A maker of turbomolecular pump controllers needs the operator panel board that sits behind the controller's front panel. The operator must be able to start the pump, stop it, reset an alarm and choose local or remote control. The board must also show the pump's state and sound an alarm.

It needs three momentary keys, a two-position selector, five green lamps (power and running states), nine amber lamps (five alarms and a four-lamp state code) and a sounder. Key legends change with language and must be exchangeable without soldering.

All logic is on the host's control board. It has a line for each switch, and lights a lamp by pulling its line low. It drives the alarm line to 2.4 V or more for sound, but that line cannot power a sounder. With the line floating, the sounder must stay silent.

The panel will be cut to suit the board's layout. The host can add M3 posts behind the board where needed. The board works in clean room air and is exchanged whole in service.

| Item | Target or limit |
|---|---|
| Volume | 2,000 a year |
| Cost, assembled and tested | at most USD 30 |
| Housing space | 175 × 115 mm |
| Host fixings | four M3 screws on 160 × 100 mm |
| Ribbon | 26-way socket to IEC 60603-13, arriving at the lower long edge |
| Height of parts behind the panel | at most 10.5 mm over the board |
| Lamp tips | 10.5 to 13 mm over the board, level within 0.5 mm |
| Controls | at most 16 mm over the board; keys at least 11 mm when pressed |
| Key force | 1 to 3 N |
| Board movement under a 10 N push on a key | under 0.5 mm |
| Selector positions | at least 2.5 mm apart |
| Supply | 5 V, under 200 mA with everything on |
| Current in a lamp line | at most 12 mA |
| Cabinet air | 0 to 40 °C |

## Design

**What the panel asks of the board**

Two height bands govern the parts. Anything hidden behind the panel must stay below 10.5 mm, while lamps and controls must reach past it. The hard mechanical case is a 10 N push on a key, because the host's four screws are 160 mm apart. The electrical case is all fourteen lamps and the sounder on together.

The host has the logic, so this board needs no processor. It needs lamp resistors, switches to ground and a small driver for the sounder.

**Main choices**

| Question | Chosen | Alternative, and why it loses |
|---|---|---|
| Keys | complete catalogue key switches with clear caps | A membrane overlay needs a new printed overlay for each language |
| Lamp height | standard lamps on spacers | A lamp seated on the board reaches only 6.6 mm; light pipes would put fourteen optical parts in place of plain spacers |
| Lamp resistors | two networks of eight | Fourteen single resistors mean fourteen insertions and 28 joints, against two and 18 |
| Small parts | leaded | Surface mounting adds a paste and reflow pass for nine parts, while lamps and header still need wave soldering |
| Stiffness | three posts by the keys | A 2.4 mm board leaves only 0.6 mm of the switches' 3 mm legs showing for solder |
| Ribbon connector | right-angle header | A straight one uses about 9 mm of the height before its socket and the ribbon's bend |

**Holding the board against a finger**

The board is 170 × 110 × 1.6 mm, with four 3.5 mm holes set in 5 mm from the edges. This gives the host's 160 × 100 mm pattern and 0.5 mm of clearance on an M3 screw.

The reset key is 61.7 mm from one pair of screws and 98.3 mm from the other. Treated as a beam with E = 20 GPa and I = 110 × 1.6³ / 12 = 37.5 mm⁴, the board sinks there by

10 × 61.7² × 98.3² / (3 × 20,000 × 37.5 × 160) = 1.0 mm.

That is twice the limit, and bending across the width adds to it. I therefore add three 3.5 mm holes for M3 posts at (37.5, 41), (79.4, 55) and (79.4, 71), measured from the front left corner. Each is 19.7 to 20.9 mm from the centre of its key. I estimate about 0.1 mm of sink with them, still to be tested.

**Keys with exchangeable legends**

Each key is a bought tactile switch rated at 2 N. Its plunger travels 0.5 mm and then lands on the switch base, whose feet pass the push to the board. The top is at 13.0 mm free and 12.5 mm pressed.

A white insert 9.6 mm square carries the legend under a clear cap. The cap snaps over four sprung hooks on the plunger, so it pulls off for a new legend. All four cap walls have catches, so it latches any way round.

The keys step 8.2 mm sideways for every 30 mm up the board, and the two lamp columns lean by nearly the same angle.

**Lamps at one height**

A 5.2 mm spacer under a 6.6 mm lamp puts the tip at 11.8 mm. The spacer has a side groove for each lead and a wedge-shaped web between them. The leads are 2.04 mm apart inside. The web is about 1.8 mm wide at the top, where it enters, and 2.14 mm at the foot. The leads therefore spring on the foot, and the spacer stays on while the lamp is inserted.

The state lamps are 8 mm apart. Each flange has a flat on one side and measures 5.2 mm along the row, which leaves 2.8 mm between them.

**Current and sound**

Each lamp has a 330 ohm element. A green lamp takes (5 − 2.1) / 330 = 8.8 mA and an amber one (5 − 2.0) / 330 = 9.1 mA. Fourteen lamps take 126 mA. The buzzer takes 30 mA and its driver about 2 mA, so the total is about 158 mA, or 0.8 W.

The alarm line feeds an NPN transistor with two 10 kohm resistors built in, through a further 4.7 kohm. At 2.4 V the base gets (2.4 − 0.7) / 14.7 − 0.7 / 10 = 0.046 mA. With a gain of 50 that guarantees only 2.3 mA, too little for the buzzer. The NPN therefore pulls down the base of a PNP follower, which carries the 30 mA. A floating line leaves both off. One 4.7 kohm resistor turns the follower off, and another leads its leakage past the buzzer.

**Keeping the hidden parts low**

The buzzer is the tallest hidden part at 9.5 mm. The transistors reach 9.1 mm, the selector case 9.0 mm and the header 8.8 mm. The 11.5 mm long electrolytic would break the limit standing up, so it lies flat at 5 mm.

The header mouth faces the lower edge from 5.6 mm inside it. Its floor is 1.15 mm over the board, so the socket slides in above the laminate.

The selector is a slide switch with a detent. A 3 mm wide knob in a 6 mm slot gives 3 mm of travel.

**Materials and processes**

| Piece | Material | Process |
|---|---|---|
| Circuit board | FR4 | drilled, plated, etched, masked, levelled with solder, routed |
| Lamp spacer | PA6 V0 | bought, moulded |
| Green and amber lamps, transistors | epoxy | bought, encapsulated |
| Key switch | PA6 body, acetal plunger, brass terminals, PC insert and cap | bought complete |
| Selector | steel case, phenolic base with brass terminals, acetal knob | bought complete |
| Header | PBT-GF30 shroud, brass pins | bought complete |
| Buzzer | PBT | bought |
| Resistors, networks, ceramic capacitor | ceramic | bought |
| Electrolytic capacitor, 105 °C | aluminium | bought |

The board is the only piece made to drawing. Two copper layers are enough for lines that mostly run from a part to the header.

It has 210 plated component holes. The 110 in use are 0.1 to 0.3 mm larger than the widest measure across their leads. The header rows keep 1.54 mm between holes, enough for pads and one 0.2 mm track with 0.2 mm gaps. Copper stays 0.5 mm from the edges and clear of the screw heads.

Of the rest, four are an empty site for a larger buzzer and 96 form two empty 16-pin sites with side pads.

**Order of assembly**

1. Insert the resistors, networks, capacitors and transistors.
2. Push a spacer up each lamp's leads, insert each pair and level the lamps in a jig.
3. Insert the header, mask the holes for the keys, selector and buzzer, wave solder, clip the leads and wash off the flux.
4. Solder the keys, selector and buzzer by hand. They have openings that would let the wash in. This costs 22 hand joints.
5. Test every lamp, switch and the buzzer through the header.

**Check against the brief**

| Target | Verdict |
|---|---|
| 2,000 a year | Met by choice of process: one wave pass, no piece needs its own mould; 8 boards a day over 250 days bring 8 × 22 = 176 hand joints a day |
| USD 30 | Not costed; catalogue parts, two copper layers and resistor networks serve it, but parts, board, assembly and test must be priced before release |
| Housing space | Met: 170 × 110 mm, with nothing overhanging |
| Host fixings | Met: 160 × 100 mm |
| Ribbon | Met: 2 × 13 header facing the lower edge |
| Hidden parts, 10.5 mm | Met: 9.5 mm |
| Lamp tips, 10.5 to 13 mm | Met: 11.8 mm nominal |
| Lamps level within 0.5 mm | To be tested after soldering |
| Controls, 16 mm; pressed keys, 11 mm | Met: knob 14.3 mm, pressed keys 12.5 mm |
| Key force, 1 to 3 N | Met by the 2 N rating |
| Board movement, 0.5 mm | To be tested; estimated at 0.1 mm with posts |
| Selector, 2.5 mm | Met: 3 mm |
| Supply, 200 mA | Met: about 158 mA |
| Lamp line, 12 mA | Met: 9.1 mA |
| 0 to 40 °C | To be tested on the assembled board |
| Legends without soldering | Met: caps pull off |
| Silent with a floating line | To be tested; the built-in resistor holds the NPN off |
| Sound from 2.4 V | Drive met: with a gain of 70 the follower asks at most 30 / 70 + 5 / 4.7 = 1.5 mA of the NPN's 2.3 mA; buzzer voltage open, see below |
| Exchanged whole | Met: seven M3 screws and one ribbon socket release it |
| Controls, lamps and sounder | Met: three keys, one selector, five green and nine amber lamps, one buzzer |

**Trade-offs I accept**

- The board depends on the host's three posts. Without them it misses the movement limit.
- The follower drops about 0.8 V and leaves the buzzer 4.2 V. A type that needs 4 V has only 0.2 V in hand, so a supply below 4.8 V may weaken or stop the sound. This one stays open: the buyer must state the lowest supply at the header, and the buzzer must be a type rated to sound at 0.8 V less.
- A cap held only by hooks can also come off by accident. I estimate that it starts to lift at about 2 N and comes off at about 6 N, both to be tested.
- The key holes suit one leg pattern, 12.5 × 5 mm, so a replacement switch must share it.
- The switches are not sealed. That suits clean room air, but not splashes.

design.py (build123d, millimetres) builds the pieces and their assembly, and ends with product, the parts list, where each made piece names the folder of its shop programs. Its other words: bodies: what moves as one, the first standing still; joins: how the copies of a body hold; joints: a tree, each at 0 in the pose drawn; holds_by: the pair that keeps a setting, or hand, or load; stops: copies that meet at the end of a range; order: each copy with the way it comes from, and how far; show: about six seconds of the product at work; stands: false if it is held, hung or bolted down; mounted: what a wall, door or bench holds; part_of: the larger machine; yearly: how many are made in a year; spec: the ratings, loads, sizes and flows of such a product.

FILE: design.py
"""Lamp and switch board for the operator panel of a turbomolecular pump controller."""
from build123d import *


# Board. Places are (x, y, angle) from its front left corner; heights count from its top.
BOARD_L, BOARD_W, BOARD_T = 170, 110, 1.6
PITCH = 2.54
LEAD_D, LEAD_L = 0.5, 3  # leads end this far below the board's top
FIXING_D, FIXING_INSET = 3.5, 5  # M3 clearance, at the corners and the posts
FIXINGS = [(x, y) for x in (FIXING_INSET, BOARD_L - FIXING_INSET) for y in (FIXING_INSET, BOARD_W - FIXING_INSET)]
POSTS = [(37.5, 41), (79.4, 55), (79.4, 71)]
SPARE_AT = [(17.5, 70.8, 0), (17.5 + 8 * PITCH, 70.8, 0)]  # empty DIP-16 sites with two side pads a pin
SPARE_HOLES = [(side * (1.5 + i) * PITCH, (j - 3.5) * PITCH) for side in (-1, 1) for j in range(8) for i in range(3)]
OPTION_AT = [(29.3, 29, 0)]  # empty site for a larger buzzer
OPTION_HOLES = [(x, y) for x in (-9.7, 9.7) for y in (4.8, -4.8)]
PART_GAP = 0.5  # least room between the bodies of two parts

# Lamps
LED_D, LED_H, LED_DOME_R, LED_FLANGE_D, LED_FLANGE_H = 4.8, 6.6, 2, 5.4, 1.8
LED_FLAT = 2.5  # from the axis to the flat that marks the cathode
LED_LEADS = [(-PITCH / 2, 0), (PITCH / 2, 0)]
SPACER_D, SPACER_H, SPACER_GROOVE = 4.2, 5.2, 1
SPACER_GRIP, SPACER_WEDGE = 0.1, 2  # how far the web spreads the leads, and the slope of its flanks
LAMP_Y, LAMP_DX, LAMP_DY, STATE_PITCH = 23.8, 4, 15, 8
ALARM_AT = [(139.3 + k * LAMP_DX, LAMP_Y + k * LAMP_DY, 0) for k in range(5)]
RUN_AT = [(94.7 + k * LAMP_DX, LAMP_Y + k * LAMP_DY, 0) for k in range(4)]
STATE_AT = [(154.7 - k * STATE_PITCH, 103, 0) for k in range(4)]
POWER_AT = [(47.6, 4.4, 0)]
GREEN_AT, AMBER_AT = RUN_AT + POWER_AT, ALARM_AT + STATE_AT

# Keys, each bought complete with its cap and insert
KEYS = ["start", "stop", "reset"]
KEY_DX, KEY_DY = 8.2, 30
KEY_AT = [(50.3 + k * KEY_DX, 26 + k * KEY_DY, 0) for k in range(len(KEYS))]
KEY_W, KEY_H, KEY_BASE_W, KEY_BASE_H, KEY_FOOT, KEY_FEET_APART = 12.5, 6.7, 11.5, 3.5, 0.6, 9
LATCH_T, LATCH_W, LATCH_H, LATCHES_APART = 1.3, 1.8, 5, 2.6
KEY_STROKE = 0.5
KEY_LEG_PITCH, KEY_LEG_W, KEY_LEG_T, KEY_LEG_H = 5, 1, 0.3, 1.6
KEY_LEGS = [(x * KEY_LEG_PITCH / 2, y * KEY_W / 2) for x in (-1, 1) for y in (-1, 1)]
PLUNGER_W, PLUNGER_Z, PLUNGER_EAR = 10, KEY_BASE_H + KEY_STROKE, 4.4
CAP_W, CAP_H, CAP_ROOF, CAP_Z, CAP_PLAY = 12, 5.5, 1.1, 7.5, 0.05
CAP_BORE = PLUNGER_W + 2 * CAP_PLAY
HOOK_W, HOOK_T, HOOK_OUT, HOOK_ROOM = 1.6, 0.5, 0.4, 0.5  # the plunger's four sprung hooks for the cap
HOOK_ROOT, HOOK_HEEL, HOOK_TIP, HOOK_TOP = 4.5, 8.2, 8.5, 9.2  # heights over the board
HOOK_PRELOAD = 0.1  # the catches keep the hooks bent so far, and the hooks' ramps draw the cap down on the insert
CATCH_X, CATCH_W, CATCH_H = 3.3, 2, 1
CATCH_Z = HOOK_HEEL + (HOOK_TIP - HOOK_HEEL) * (CAP_PLAY + HOOK_PRELOAD) / HOOK_OUT - CAP_Z  # the sill, over the cap's rim
RIB_W, RIB_LAND, RIB_RAMP = 1.2, 0.4, 0.8
INSERT_W, INSERT_T, INSERT_R = 9.6, 0.8, 0.5
INSERT_Z = CAP_Z + CAP_H - CAP_ROOF - INSERT_T

# Local / remote selector
SLIDE_AT = [(24.5, 100, 0)]
SLIDE_L, SLIDE_W, SLIDE_H, SLIDE_SHEET, SLIDE_TRAVEL = 18.5, 7.5, 9, 0.5, 3
SLIDE_BASE_Z, SLIDE_BASE_T, SLIDE_TABS_APART, SLIDE_HOLES_APART = 2, 1.2, 12, 14.5
WINDOW_W, WINDOW_TOP = 5, 4.4
KNOB_W, KNOB_TOP = 3, 14.3
SLIDER_L = 14
SLIDE_PINS = [(k * SLIDE_TRAVEL, y) for y in (-1.7, 1.7) for k in (1, 0, -1)]
SLIDE_LEGS = [(side * (SLIDE_L - SLIDE_SHEET) / 2, 0) for side in (-1, 1)]

# Right-angle box header, 2 x 13, to IEC 60603-13
HEADER_AT = [(139.3, 17.3, 0)]
HEADER_WAYS, HEADER_PIN = 13, 0.64
HEADER_L, HEADER_DEPTH, HEADER_H, HEADER_BACK = 40.6, 9, 8.8, 2.7
MOUTH_L, MOUTH_H, MOUTH_DEPTH, KEY_SLOT = 38.4, 6.5, 7, 4.5
LOCK_SEATS_X, LOCK_SEAT_W, LOCK_EYE_Y = (-14.1, 11.7), 3.8, 5.5
ARROW_X, ARROW_Y = 16.2, 2.2
HEADER_LEADS = [((k - (HEADER_WAYS - 1) / 2) * PITCH, y) for k in range(HEADER_WAYS) for y in (-PITCH / 2, PITCH / 2)]

# Small parts. Their tinned leads, and those of the lamps and the selector's base, are drawn in one with the body
BUZZER_AT, BUZZER_D, BUZZER_H = [(107, 99.8, 0)], 12, 9.5
BUZZER_LEADS = [(0, -3.8), (0, 3.8)]
NETWORK_AT = [(121.7, 59.3 + k * 11 * PITCH, 90) for k in range(2)]
NETWORK_L, NETWORK_T, NETWORK_Z, NETWORK_TOP = 22.4, 2, 1.6, 6
NETWORK_LEADS = [(k * PITCH, 0) for k in range(-4, 5)]
TRANSISTOR_AT = [(80.2, 41.1, 180), (82.8, 13.2, 90)]
TO92_D, TO92_FLAT, TO92_H, TO92_Z = 5, 1.4, 4.6, 4.5
TRANSISTOR_LEADS = [(k * PITCH, 0) for k in (-1, 0, 1)]
RESISTOR_D, RESISTOR_L, RESISTOR_Z = 2.3, 6.6, 3.6
RESISTOR_AT = [*[(70.1, 41.1 + k * (RESISTOR_D + PART_GAP), 0) for k in range(2)], (87.9, 13.2, 90)]
RESISTOR_LEADS = [(-PITCH, 0), (PITCH, 0)]
CAN_AT, CAN_D, CAN_L, CAN_GAP, CAN_PITCH, CAN_SLEEVE = [(103.4, 11.9, 0)], 5, 11.5, 1.6, 2, 0.2
CAN_LEADS = [(0, -PITCH / 2), (0, PITCH / 2)]
CERAMIC_AT, CERAMIC_W, CERAMIC_T, CERAMIC_H, CERAMIC_Z = [(106, 13.2, 90)], 4, 2.2, 3.2, 3.4
CERAMIC_LEADS = [(-2.5, 0), (2.5, 0)]

# Plated holes of each kind of part: places, holes, drill
SITES = {
    "lamp": (ALARM_AT + RUN_AT + STATE_AT + POWER_AT, LED_LEADS, 0.9),
    "key": (KEY_AT, KEY_LEGS, 1.3),
    "selector": (SLIDE_AT, SLIDE_PINS + SLIDE_LEGS, 1.2),
    "header": (HEADER_AT, HEADER_LEADS, 1),
    "buzzer": (BUZZER_AT, BUZZER_LEADS, 1),
    "network": (NETWORK_AT, NETWORK_LEADS, 0.8),
    "transistor": (TRANSISTOR_AT, TRANSISTOR_LEADS, 0.8),
    "resistor": (RESISTOR_AT, RESISTOR_LEADS, 0.8),
    "electrolytic": (CAN_AT, CAN_LEADS, 0.8),
    "ceramic": (CERAMIC_AT, CERAMIC_LEADS, 0.8),
    "spare": (SPARE_AT, SPARE_HOLES, 0.8),
    "option": (OPTION_AT, OPTION_HOLES, 1.2),
}

UP = (Align.CENTER, Align.CENTER, Align.MIN)


def on_board(x, y, angle, z=0):
    """A part's place in the product, which lies on its clipped leads."""
    return Location((x, y, LEAD_L + z), (0, 0, angle))


def make_circuit_board():
    # The ten vias are left to the board's layout
    with BuildPart() as board:
        with BuildSketch():
            Rectangle(BOARD_L, BOARD_W, align=Align.MIN)
            with Locations(FIXINGS + POSTS):
                Circle(FIXING_D / 2, mode=Mode.SUBTRACT)
            for places, holes, drill in SITES.values():
                with Locations([Location((x, y), angle) for x, y, angle in places]), Locations(holes):
                    Circle(drill / 2, mode=Mode.SUBTRACT)
        extrude(amount=BOARD_T)
    return board.part


def make_led_spacer():
    """The web between the grooves is a wedge: it enters between the leads, and they spring on its foot."""
    floor = (PITCH - LEAD_D + SPACER_GRIP) / 2
    with BuildPart() as groove:
        with BuildSketch():
            Polygon((floor, 0), (SPACER_D, 0), (SPACER_D / 2, SPACER_GROOVE / 2), (floor, LEAD_D / 2), align=None)
            mirror(about=Plane.XZ)
        extrude(amount=2 * SPACER_H, dir=Vector(0, 0, 1).rotate(Axis.Y, -SPACER_WEDGE))
    with BuildPart() as spacer:
        Cylinder(SPACER_D / 2, SPACER_H, align=UP)
        with PolarLocations(0, 2):
            add(groove.part, mode=Mode.SUBTRACT)
    return spacer.part


def make_key_cap():
    """All four walls are alike, so the cap latches any way round."""
    wall, roof = CAP_BORE / 2, CAP_H - CAP_ROOF
    with BuildPart() as rib:  # its ramp leads the insert to the middle, and its land holds it there
        with BuildSketch(Plane.XZ):
            Polygon((wall, roof), (INSERT_W / 2, roof), (INSERT_W / 2, roof - RIB_LAND), (wall, roof - RIB_LAND - RIB_RAMP), align=None)
        extrude(amount=RIB_W / 2, both=True)
    with BuildPart() as cap:
        with BuildSketch():
            RectangleRounded(CAP_W, CAP_W, 0.6)
        extrude(amount=CAP_H)
        fillet(cap.edges().group_by(Axis.Z)[-1], 0.3)
        with BuildSketch():
            RectangleRounded(CAP_BORE, CAP_BORE, 0.5)
        extrude(amount=roof, mode=Mode.SUBTRACT)
        with PolarLocations(0, 4), GridLocations(0, 2 * CATCH_X, 1, 2):
            add(rib.part)
            with Locations((wall, 0, CATCH_Z)):  # blind catches
                Box(2 * HOOK_OUT, CATCH_W, CATCH_H, align=UP, mode=Mode.SUBTRACT)
    return cap.part


def make_key_insert():
    with BuildPart() as insert:
        with BuildSketch():
            RectangleRounded(INSERT_W, INSERT_W, INSERT_R)
        extrude(amount=INSERT_T)
    return insert.part


def make_key_switch_body():
    """The switch's own snap contact, inside it, returns the plunger."""
    with BuildPart() as body:
        with BuildSketch(Plane.XY.offset(KEY_FOOT)):  # base
            RectangleRounded(KEY_BASE_W, KEY_BASE_W, 0.4)
        extrude(amount=KEY_BASE_H - KEY_FOOT)
        with GridLocations(KEY_FEET_APART, KEY_FEET_APART, 2, 2):  # feet
            Box(1.5, 1.5, KEY_FOOT, align=UP)
        with BuildSketch(Plane.XY.offset(KEY_BASE_H)):  # the cover, which guides the plunger
            RectangleRounded(KEY_W, KEY_W, 0.4)
            Rectangle(PLUNGER_W + 0.2, PLUNGER_W + 0.2, mode=Mode.SUBTRACT)
            Rectangle(CAP_W - 0.6, PLUNGER_EAR + 0.2, mode=Mode.SUBTRACT)
        extrude(amount=KEY_H - KEY_BASE_H)
        with GridLocations(KEY_BASE_W + LATCH_T, LATCHES_APART, 2, 2):  # latches of the cover, forked at the foot
            Box(LATCH_T, LATCH_W, LATCH_H, align=UP)
            Box(LATCH_T, LATCH_W / 3, KEY_FOOT, align=UP, mode=Mode.SUBTRACT)
        with Locations((0, 0, LATCH_H)), GridLocations(KEY_W, LATCHES_APART, 2, 2):  # a notch over each latch
            Box(0.4, LATCH_W, KEY_H, align=UP, mode=Mode.SUBTRACT)
    return body.part


def make_key_switch_terminals():
    with BuildPart() as terminals:
        with BuildSketch(mode=Mode.PRIVATE) as pair:  # out of the base's side, and down through the board
            with BuildLine():
                FilletPolyline((KEY_BASE_W / 2, KEY_LEG_H), (KEY_W / 2, KEY_LEG_H), (KEY_W / 2, -LEAD_L), radius=0.4)
            trace(line_width=KEY_LEG_T)
            mirror(about=Plane.YZ)
        with BuildSketch(*[Plane.YZ.offset(x) for x, _ in KEY_LEGS[::2]]):
            add(pair.sketch)
        extrude(amount=KEY_LEG_W / 2, both=True)
    return terminals.part


def make_key_switch_plunger():
    side = PLUNGER_W / 2
    with BuildPart() as plunger:
        with BuildSketch(Plane.XY.offset(PLUNGER_Z)):
            RectangleRounded(PLUNGER_W, PLUNGER_W, 0.6)
        extrude(amount=INSERT_Z - PLUNGER_Z)
        chamfer(plunger.edges().group_by(Axis.Z)[-1], 0.3)  # lead-in for the cap
        with BuildSketch(Plane.XY.offset(PLUNGER_Z)):  # guide ears
            Rectangle(CAP_W - 0.8, PLUNGER_EAR)
        extrude(amount=CAP_Z - PLUNGER_Z - 0.3)
        with Locations((0, 0, HOOK_ROOT)), GridLocations(2 * CATCH_X, PLUNGER_W, 2, 2):  # room for the hooks to give
            Box(CATCH_W, 2 * (HOOK_T + HOOK_ROOM), INSERT_Z, align=UP, mode=Mode.SUBTRACT)
        with BuildSketch(Plane.YZ.offset(-CATCH_X), Plane.YZ.offset(CATCH_X)):
            Polygon((side - HOOK_T, HOOK_ROOT), (side, HOOK_ROOT), (side, HOOK_HEEL), (side + HOOK_OUT, HOOK_TIP),
                    (side, HOOK_TOP), (side - HOOK_T, HOOK_TOP), align=None)
            mirror(about=Plane.YZ)
        extrude(amount=HOOK_W / 2, both=True)
    return plunger.part


def make_slide_switch_case():
    length, width = SLIDE_L - 2 * SLIDE_SHEET, SLIDE_W - 2 * SLIDE_SHEET
    with BuildPart() as case:
        Box(SLIDE_L, SLIDE_W, SLIDE_H, align=UP)
        fillet(case.edges().group_by(Axis.Z)[-1], 0.7)
        Box(length, width, SLIDE_H - SLIDE_SHEET, align=UP, mode=Mode.SUBTRACT)
        with GridLocations(SLIDE_L - 0.7, SLIDE_W - 0.7, 2, 2):  # slits between the folded walls
            Box(0.7, 0.7, SLIDE_H - 1, align=UP, mode=Mode.SUBTRACT)
        Box(length, SLIDE_W, SLIDE_BASE_Z + SLIDE_SHEET, align=UP, mode=Mode.SUBTRACT)
        Box(WINDOW_W, SLIDE_W, WINDOW_TOP, align=UP, mode=Mode.SUBTRACT)
        with Locations((0, 0, SLIDE_BASE_Z - SLIDE_SHEET)):  # tabs folded under the base
            with GridLocations(SLIDE_TABS_APART, SLIDE_W - SLIDE_SHEET, 2, 2):
                Box(2, SLIDE_SHEET, 2 * SLIDE_SHEET, align=UP)
            with GridLocations(SLIDE_TABS_APART, SLIDE_W - 1.5, 2, 2):
                Box(2, 1.5, SLIDE_SHEET, align=UP)
        with Locations((0, 0, -LEAD_L)), Locations(SLIDE_LEGS):
            Box(SLIDE_SHEET, 0.9, LEAD_L, align=UP)
        with BuildSketch(Plane.XY.offset(SLIDE_H)):  # the knob's slot and two fixing holes
            Rectangle(KNOB_W + SLIDE_TRAVEL, KNOB_W + 0.4)
            with GridLocations(SLIDE_HOLES_APART, 0, 2, 1):
                Circle(1)
        extrude(amount=-SLIDE_SHEET, mode=Mode.SUBTRACT)
    return case.part


def make_slide_switch_base():
    with BuildPart() as base:
        with Locations((0, 0, SLIDE_BASE_Z)):
            Box(SLIDE_L - 2 * SLIDE_SHEET, SLIDE_W - 2 * SLIDE_SHEET, SLIDE_BASE_T, align=UP)
        with Locations((0, 0, -LEAD_L)), Locations(SLIDE_PINS):
            Box(0.9, SLIDE_SHEET, LEAD_L + SLIDE_BASE_Z, align=UP)
    return base.part


def make_slide_switch_knob():
    floor = SLIDE_BASE_Z + SLIDE_BASE_T
    with BuildPart() as knob:
        with Locations((-SLIDE_TRAVEL / 2, 0, floor)):
            Box(SLIDER_L, SLIDE_W - 2 * SLIDE_SHEET - 0.2, SLIDE_H - SLIDE_SHEET - floor - 0.1, align=UP)
            Box(KNOB_W, KNOB_W, KNOB_TOP - floor, align=UP)
        with Locations((-SLIDE_TRAVEL / 2, 0, KNOB_TOP)), GridLocations(KNOB_W / 3, 0, 2, 1):  # grip
            Box(0.4, KNOB_W, 0.4, rotation=(0, 45, 0), mode=Mode.SUBTRACT)
    return knob.part


def make_header_pins():
    tip = -HEADER_BACK - HEADER_DEPTH + 1
    with BuildPart() as pins:
        for y in (-PITCH / 2, PITCH / 2):
            with BuildSketch(mode=Mode.PRIVATE) as side:
                with BuildLine():
                    FilletPolyline((y, -LEAD_L), (y, HEADER_H / 2 + y), (tip, HEADER_H / 2 + y), radius=0.8)
                trace(line_width=HEADER_PIN)
            with BuildSketch(*[Plane.YZ.offset(x) for x, _ in HEADER_LEADS[::2]]):
                add(side.sketch)
            extrude(amount=HEADER_PIN / 2, both=True)
        chamfer(pins.edges().group_by(Axis.Y)[0], 0.2)  # pointed tips
    return pins.part


def make_header_shroud():
    front = -HEADER_BACK - HEADER_DEPTH
    with BuildPart() as shroud:
        with Locations((0, front + HEADER_DEPTH / 2, 0)):
            Box(HEADER_L, HEADER_DEPTH, HEADER_H, align=UP)
        with Locations((0, front + MOUTH_DEPTH / 2, HEADER_H / 2)):
            Box(MOUTH_L, MOUTH_DEPTH, MOUTH_H, mode=Mode.SUBTRACT)
            chamfer(shroud.faces().sort_by(Axis.Y)[0].inner_wires()[0].edges(), 0.4)
            Box(KEY_SLOT, MOUTH_DEPTH, HEADER_H, align=UP, mode=Mode.SUBTRACT)
        with Locations([(x, front, HEADER_H) for x in LOCK_SEATS_X]):  # seats for a socket's lock lever
            Box(LOCK_SEAT_W, 2 * HEADER_DEPTH, 0.8, mode=Mode.SUBTRACT)
            Box(2.4, 2.4, 3, mode=Mode.SUBTRACT)
            with Locations((0, HEADER_DEPTH)):
                Box(LOCK_SEAT_W, 2, 3, mode=Mode.SUBTRACT)
        with BuildSketch(Plane.XY.offset(HEADER_H)):
            with Locations([(x, front + LOCK_EYE_Y) for x in LOCK_SEATS_X]):
                SlotOverall(2.6, 1.2, rotation=90)
        extrude(amount=-1.5, mode=Mode.SUBTRACT)
        with BuildSketch(Plane.XY.offset(HEADER_H)):  # arrow at pin 1
            with Locations((ARROW_X, front + ARROW_Y)):
                RegularPolygon(1.3, 3, rotation=-90)
        extrude(amount=-0.2, mode=Mode.SUBTRACT)
        add(make_header_pins(), mode=Mode.SUBTRACT)
    return shroud.part


def make_led():
    with BuildPart() as led:
        with BuildSketch(Plane.XZ):
            with BuildLine():
                side = Polyline((0, LED_H), (0, 0), (LED_FLANGE_D / 2, 0), (LED_FLANGE_D / 2, LED_FLANGE_H),
                                (LED_D / 2, LED_FLANGE_H), (LED_DOME_R, LED_H - LED_DOME_R))
                RadiusArc(side @ 0, side @ 1, LED_DOME_R)
            make_face()
        revolve()
        split(bisect_by=Plane.YZ.offset(-LED_FLAT))
        with Locations((0, 0, -SPACER_H - LEAD_L)), Locations(LED_LEADS):
            Box(LEAD_D, LEAD_D, SPACER_H + LEAD_L, align=UP)
    return led.part


def make_buzzer():
    with BuildPart() as buzzer:
        Cylinder(BUZZER_D / 2, BUZZER_H, align=UP)
        fillet(buzzer.edges().sort_by(Axis.Z)[-1], 0.4)
        with Locations((0, 0, BUZZER_H)):
            Hole(1.2, 2)  # sound hole
        with Locations((0, 0, -LEAD_L)), Locations(BUZZER_LEADS):
            Cylinder(0.4, LEAD_L, align=UP)
    return buzzer.part


def make_resistor_network():
    with BuildPart() as network:
        with Locations((0, 0, NETWORK_Z)):
            Box(NETWORK_L, NETWORK_T, NETWORK_TOP - NETWORK_Z, align=UP)
        fillet(network.edges(), 0.8)
        with Locations((0, 0, NETWORK_Z)), Locations(NETWORK_LEADS):  # the coat runs down each pin
            Cone(0.4, 0.9, 1.4)
        with Locations((0, 0, -LEAD_L)), Locations(NETWORK_LEADS):
            Cylinder(LEAD_D / 2, LEAD_L + NETWORK_Z, align=UP)
    return network.part


def bent_lead(*points):
    """A round lead from its clipped end, up through its hole, to the part's body."""
    with BuildPart() as lead:
        with BuildLine() as path:
            FilletPolyline((*points[0][:2], -LEAD_L), *points, radius=0.6)
        with BuildSketch(Plane(origin=(*points[0][:2], -LEAD_L))):
            Circle(LEAD_D / 2)
        sweep(path=path.wire())
    return lead.part


def make_transistor():
    with BuildPart() as transistor:
        with BuildSketch(Plane.XY.offset(TO92_Z)):
            Circle(TO92_D / 2)
            with Locations((0, -TO92_FLAT - TO92_D / 2)):
                Rectangle(TO92_D, TO92_D, mode=Mode.SUBTRACT)
        extrude(amount=TO92_H)
        chamfer(transistor.edges().group_by(Axis.Z)[-1], 0.2)
        for x, y in TRANSISTOR_LEADS[::2]:
            add(bent_lead((x, y, 0.8), (x / 2, y, TO92_Z + 0.5)))
        with Locations((0, 0, -LEAD_L)):
            Cylinder(LEAD_D / 2, LEAD_L + TO92_Z, align=UP)
    return transistor.part


def make_resistor():
    with BuildPart() as resistor:
        with Locations((0, 0, RESISTOR_Z)):
            with GridLocations(RESISTOR_L - 2, 0, 2, 1):  # end caps
                Cylinder(RESISTOR_D / 2, 2, rotation=(0, 90, 0))
            fillet(resistor.edges().filter_by(GeomType.CIRCLE), 0.6)
            Cylinder(RESISTOR_D / 2 - 0.15, RESISTOR_L - 2, rotation=(0, 90, 0))
        with Locations((0, 0, 1)), Locations(RESISTOR_LEADS):  # coated legs
            Cone(0.4, 0.7, RESISTOR_Z - 1, align=UP)
        with Locations((0, 0, -LEAD_L)), Locations(RESISTOR_LEADS):
            Cylinder(LEAD_D / 2, LEAD_L + 1, align=UP)
    return resistor.part


def make_electrolytic_capacitor():
    with BuildPart() as can:
        with Locations(Location((-CAN_GAP, 0, CAN_D / 2), (0, -90, 0))):
            Cylinder(CAN_D / 2, CAN_L, align=UP)
            fillet(can.edges().filter_by(GeomType.CIRCLE), 0.5)
            with Locations((0, 0, 1.7)):  # rolled groove at the seal
                Torus(CAN_D / 2 + 0.4, 0.7, mode=Mode.SUBTRACT)
            with Locations((0, 0, 0), (0, 0, CAN_L)):  # the sleeve's rim stands round each end
                Cylinder(CAN_D / 2 - 0.7, 2 * CAN_SLEEVE, mode=Mode.SUBTRACT)
        for x, y in CAN_LEADS:  # spread from the can's pitch to the board's
            add(bent_lead((x, y, CAN_D / 2), (-CAN_GAP - 2 * CAN_SLEEVE, y * CAN_PITCH / PITCH, CAN_D / 2)))
    return can.part


def make_ceramic_capacitor():
    with BuildPart() as capacitor:
        with Locations((0, 0, CERAMIC_Z)):
            Box(CERAMIC_W, CERAMIC_T, CERAMIC_H)
        fillet(capacitor.edges(), 1)
        for x, y in CERAMIC_LEADS:
            add(bent_lead((x, y, 0.8), (x / 3, y, CERAMIC_Z)))
    return capacitor.part


if __name__ == "__main__":
    spacer, led, cap, insert = make_led_spacer(), make_led(), make_key_cap(), make_key_insert()
    body, terminals, plunger = make_key_switch_body(), make_key_switch_terminals(), make_key_switch_plunger()
    network, transistor, resistor = make_resistor_network(), make_transistor(), make_resistor()
    assembly = Compound(children=[
        on_board(0, 0, 0, -BOARD_T) * make_circuit_board(),  # Circuit board-1
        *[on_board(*at) * spacer for at in GREEN_AT + AMBER_AT],  # LED spacer
        *[on_board(*at, SPACER_H) * led for at in GREEN_AT],  # Green LED
        *[on_board(*at, SPACER_H) * led for at in AMBER_AT],  # Amber LED
        *[on_board(*at) * body for at in KEY_AT],  # Key switch body
        *[on_board(*at) * terminals for at in KEY_AT],  # Key switch terminals
        *[on_board(*at) * plunger for at in KEY_AT],  # Key switch plunger
        *[on_board(*at, INSERT_Z) * insert for at in KEY_AT],  # Key insert
        *[on_board(*at, CAP_Z) * cap for at in KEY_AT],  # Key cap
        on_board(*SLIDE_AT[0]) * make_slide_switch_case(),  # Slide switch case-1
        on_board(*SLIDE_AT[0]) * make_slide_switch_base(),  # Slide switch base-1
        on_board(*SLIDE_AT[0]) * make_slide_switch_knob(),  # Slide switch knob-1
        on_board(*HEADER_AT[0]) * make_header_shroud(),  # Header shroud-1
        on_board(*HEADER_AT[0]) * make_header_pins(),  # Header pins-1
        on_board(*BUZZER_AT[0]) * make_buzzer(),  # Buzzer-1
        *[on_board(*at) * network for at in NETWORK_AT],  # Resistor network
        on_board(*TRANSISTOR_AT[0]) * transistor,  # NPN transistor-1
        on_board(*TRANSISTOR_AT[1]) * transistor,  # PNP transistor-1
        *[on_board(*at) * resistor for at in RESISTOR_AT],  # Resistor
        on_board(*CAN_AT[0]) * make_electrolytic_capacitor(),  # Electrolytic capacitor-1
        on_board(*CERAMIC_AT[0]) * make_ceramic_capacitor(),  # Ceramic capacitor-1
    ])


def copies(name, places):
    return [f"{name}-{n + 1}" for n in range(len(places))]


def from_above(*names):
    return {"put": list(names), "from": [0, 0, 1], "travel": 20}


# The switches are generic types
KEY_SWITCH = "tactile key switch 12.5 x 12.5 x 13, complete with clear cap and white insert, momentary, legs on 12.5 x 5, 0.5 mm stroke, 2 N"
KEY_PARTS = ["Key switch body", "Key switch terminals", "Key switch plunger", "Key insert", "Key cap"]
SLIDE_SWITCH = "slide switch DPDT with detent, 18.5 x 7.5, 3 mm travel, 3 N"
HEADER = "IDC box header 2x13, 2.54 mm pitch, right angle, IEC 60603-13"
SMALL_PARTS = [*copies("Resistor", RESISTOR_AT), *copies("Resistor network", NETWORK_AT), "Ceramic capacitor-1",
               "Electrolytic capacitor-1", "NPN transistor-1", "PNP transistor-1"]
LAMPS = copies("Green LED", GREEN_AT) + copies("Amber LED", AMBER_AT)

product = {
    "name": "Turbo pump controller operator panel board",
    "yearly": 2000,
    "part_of": "turbomolecular pump controller",
    "stands": False,
    "mounted": ["Circuit board-1"],  # held at its seven holes by the host's screws and posts, which aren't drawn
    "pieces": {
        "Circuit board": {"folder": "circuit_board", "material": "FR4", "finish": "#23965a plastic"},  # green mask, bare corners
        "LED spacer": {"bought": "self-retaining LED spacer 4.2 x 5.2, for leads at 2.54 mm, nylon", "material": "PA6 V0", "finish": "black plastic", "grams": 0.07},
        "Green LED": {"bought": "green LED 4.8 mm, tapered lens, 2.1 V 20 mA", "material": "epoxy", "finish": "#6cc828 plastic", "grams": 0.25},
        "Amber LED": {"bought": "amber LED 4.8 mm, tapered lens, 2 V 20 mA", "material": "epoxy", "finish": "#e08c08 plastic", "grams": 0.25},
        "Key switch body": {"bought": KEY_SWITCH, "material": "PA6", "finish": "black plastic", "grams": 1},
        "Key switch terminals": {"bought": KEY_SWITCH, "material": "brass", "finish": "tin", "grams": 0.05},
        "Key switch plunger": {"bought": KEY_SWITCH, "material": "acetal (POM)", "finish": "#e4e4d0 plastic", "grams": 0.5},
        "Key insert": {"bought": KEY_SWITCH, "material": "PC", "finish": "white plastic", "grams": 0.09},
        "Key cap": {"bought": KEY_SWITCH, "material": "PC", "finish": "clear", "grams": 0.4},
        "Slide switch case": {"bought": SLIDE_SWITCH, "material": "steel", "finish": "zinc steel", "grams": 1.7},
        "Slide switch base": {"bought": SLIDE_SWITCH, "material": "phenolic, brass terminals", "finish": "#5a2c14 plastic", "grams": 0.3},
        "Slide switch knob": {"bought": SLIDE_SWITCH, "material": "acetal (POM)", "finish": "black plastic", "grams": 0.6},
        "Header shroud": {"bought": HEADER, "material": "PBT-GF30", "finish": "black plastic", "grams": 2},
        "Header pins": {"bought": HEADER, "material": "brass", "finish": "gold", "grams": 1.6},
        "Buzzer": {"bought": "magnetic buzzer 12 x 9.5 with oscillator, 5 V 30 mA", "material": "PBT", "finish": "black plastic", "grams": 2},
        "Resistor network": {"bought": "resistor network SIP-9, 8 x 330 ohm, bussed", "material": "ceramic", "finish": "#1464c8 plastic", "grams": 0.5},
        "NPN transistor": {"bought": "transistor RN1002, NPN with 10k base and 10k base-emitter resistors built in, TO-92", "material": "epoxy", "finish": "black plastic", "grams": 0.2},
        "PNP transistor": {"bought": "transistor 2SA1015, TO-92", "material": "epoxy", "finish": "black plastic", "grams": 0.2},
        "Resistor": {"bought": "film resistor 4k7 0.25 W, radial, body 6.6 x 2.3, coated legs at 5 mm", "material": "ceramic", "finish": "#1e5ab4 plastic", "grams": 0.15},
        "Electrolytic capacitor": {"bought": "electrolytic capacitor 47 uF 25 V 105 C, 5 x 11.5", "material": "aluminium", "finish": "#35242a plastic", "grams": 0.5},
        "Ceramic capacitor": {"bought": "ceramic capacitor 100 nF 50 V, radial", "material": "ceramic", "finish": "#2878c8 plastic", "grams": 0.1},
    },
    "bodies": {
        "board": ["Circuit board-1"],
        **{key: [f"Key switch plunger-{n}", f"Key insert-{n}", f"Key cap-{n}"] for n, key in enumerate(KEYS, 1)},
        "selector": ["Slide switch knob-1"],
    },
    "joins": [
        *[[part, "Circuit board-1", "solder"] for part in SMALL_PARTS + LAMPS + copies("Key switch terminals", KEY_AT)],
        *[[part, "Circuit board-1", "solder"] for part in ("Header pins-1", "Buzzer-1", "Slide switch case-1", "Slide switch base-1")],
        *[[f"LED spacer-{n}", lamp, "press"] for n, lamp in enumerate(LAMPS, 1)],
        *[[f"Key cap-{n}", f"Key switch plunger-{n}", "snap"] for n, _ in enumerate(KEYS, 1)],
    ],
    "joints": [
        *[{"name": key, "type": "slide", "on": "board", "moves": key, "at": on_board(*at, KEY_H).position,
           "axis": [0, 0, -1], "range": [0, KEY_STROKE]} for key, at in zip(KEYS, KEY_AT)],
        {"name": "selector", "type": "slide", "on": "board", "moves": "selector", "at": on_board(*SLIDE_AT[0], SLIDE_H).position,
         "axis": [1, 0, 0], "range": [0, SLIDE_TRAVEL],
         "holds_by": ["Slide switch knob-1", "Slide switch case-1"]},  # by the detent inside the switch
    ],
    "stops": [  # a key's upper stop is inside its switch
        *[{"joint": key, "at": KEY_STROKE, "between": [f"Key switch plunger-{n}", f"Key switch body-{n}"]} for n, key in enumerate(KEYS, 1)],
        *[{"joint": "selector", "at": end, "between": ["Slide switch knob-1", "Slide switch case-1"]} for end in (0, SLIDE_TRAVEL)],
    ],
    "order": [
        {"put": ["Circuit board-1"]},
        *[from_above(part) for part in SMALL_PARTS],
        *[{"group": f"lamp {n}", "steps": [{"put": [lamp]}, {"put": [f"LED spacer-{n}"], "from": [0, 0, -1], "travel": 10}]}
          for n, lamp in enumerate(LAMPS, 1)],
        *[from_above(f"@lamp {n}") for n, _ in enumerate(LAMPS, 1)],
        from_above("Header shroud-1", "Header pins-1"),
        *[from_above(*[f"{part}-{n}" for part in KEY_PARTS]) for n, _ in enumerate(KEYS, 1)],
        from_above("Slide switch case-1", "Slide switch base-1", "Slide switch knob-1"),
        from_above("Buzzer-1"),
    ],
    "show": [
        {"light": True, "seconds": 0.8},
        {"move": {"selector": SLIDE_TRAVEL}, "seconds": 1},
        *[{"move": {key: depth}, "seconds": 0.5} for key in KEYS for depth in (KEY_STROKE, 0)],
        {"move": {"selector": 0}, "seconds": 1},
    ],
    "spec": {
        "size": [BOARD_L, BOARD_W, LEAD_L + KNOB_TOP], "grams": 77, "volts": 5, "watts": 0.8, "range_c": [0, 40],
        # The host carries the board on M3 screws at all seven holes: the three posts take the push on the keys
        "mates": [["Header shroud-1", "IEC 60603-13 26-way"], ["Circuit board-1", "holes 160 x 100"],
                  *[["Circuit board-1", "support post", on_board(x, y, 0).position, [0, 0, 1]] for x, y in POSTS]],
        "loads": [{"joint": key, "newtons": 10} for key in KEYS],
    },
}
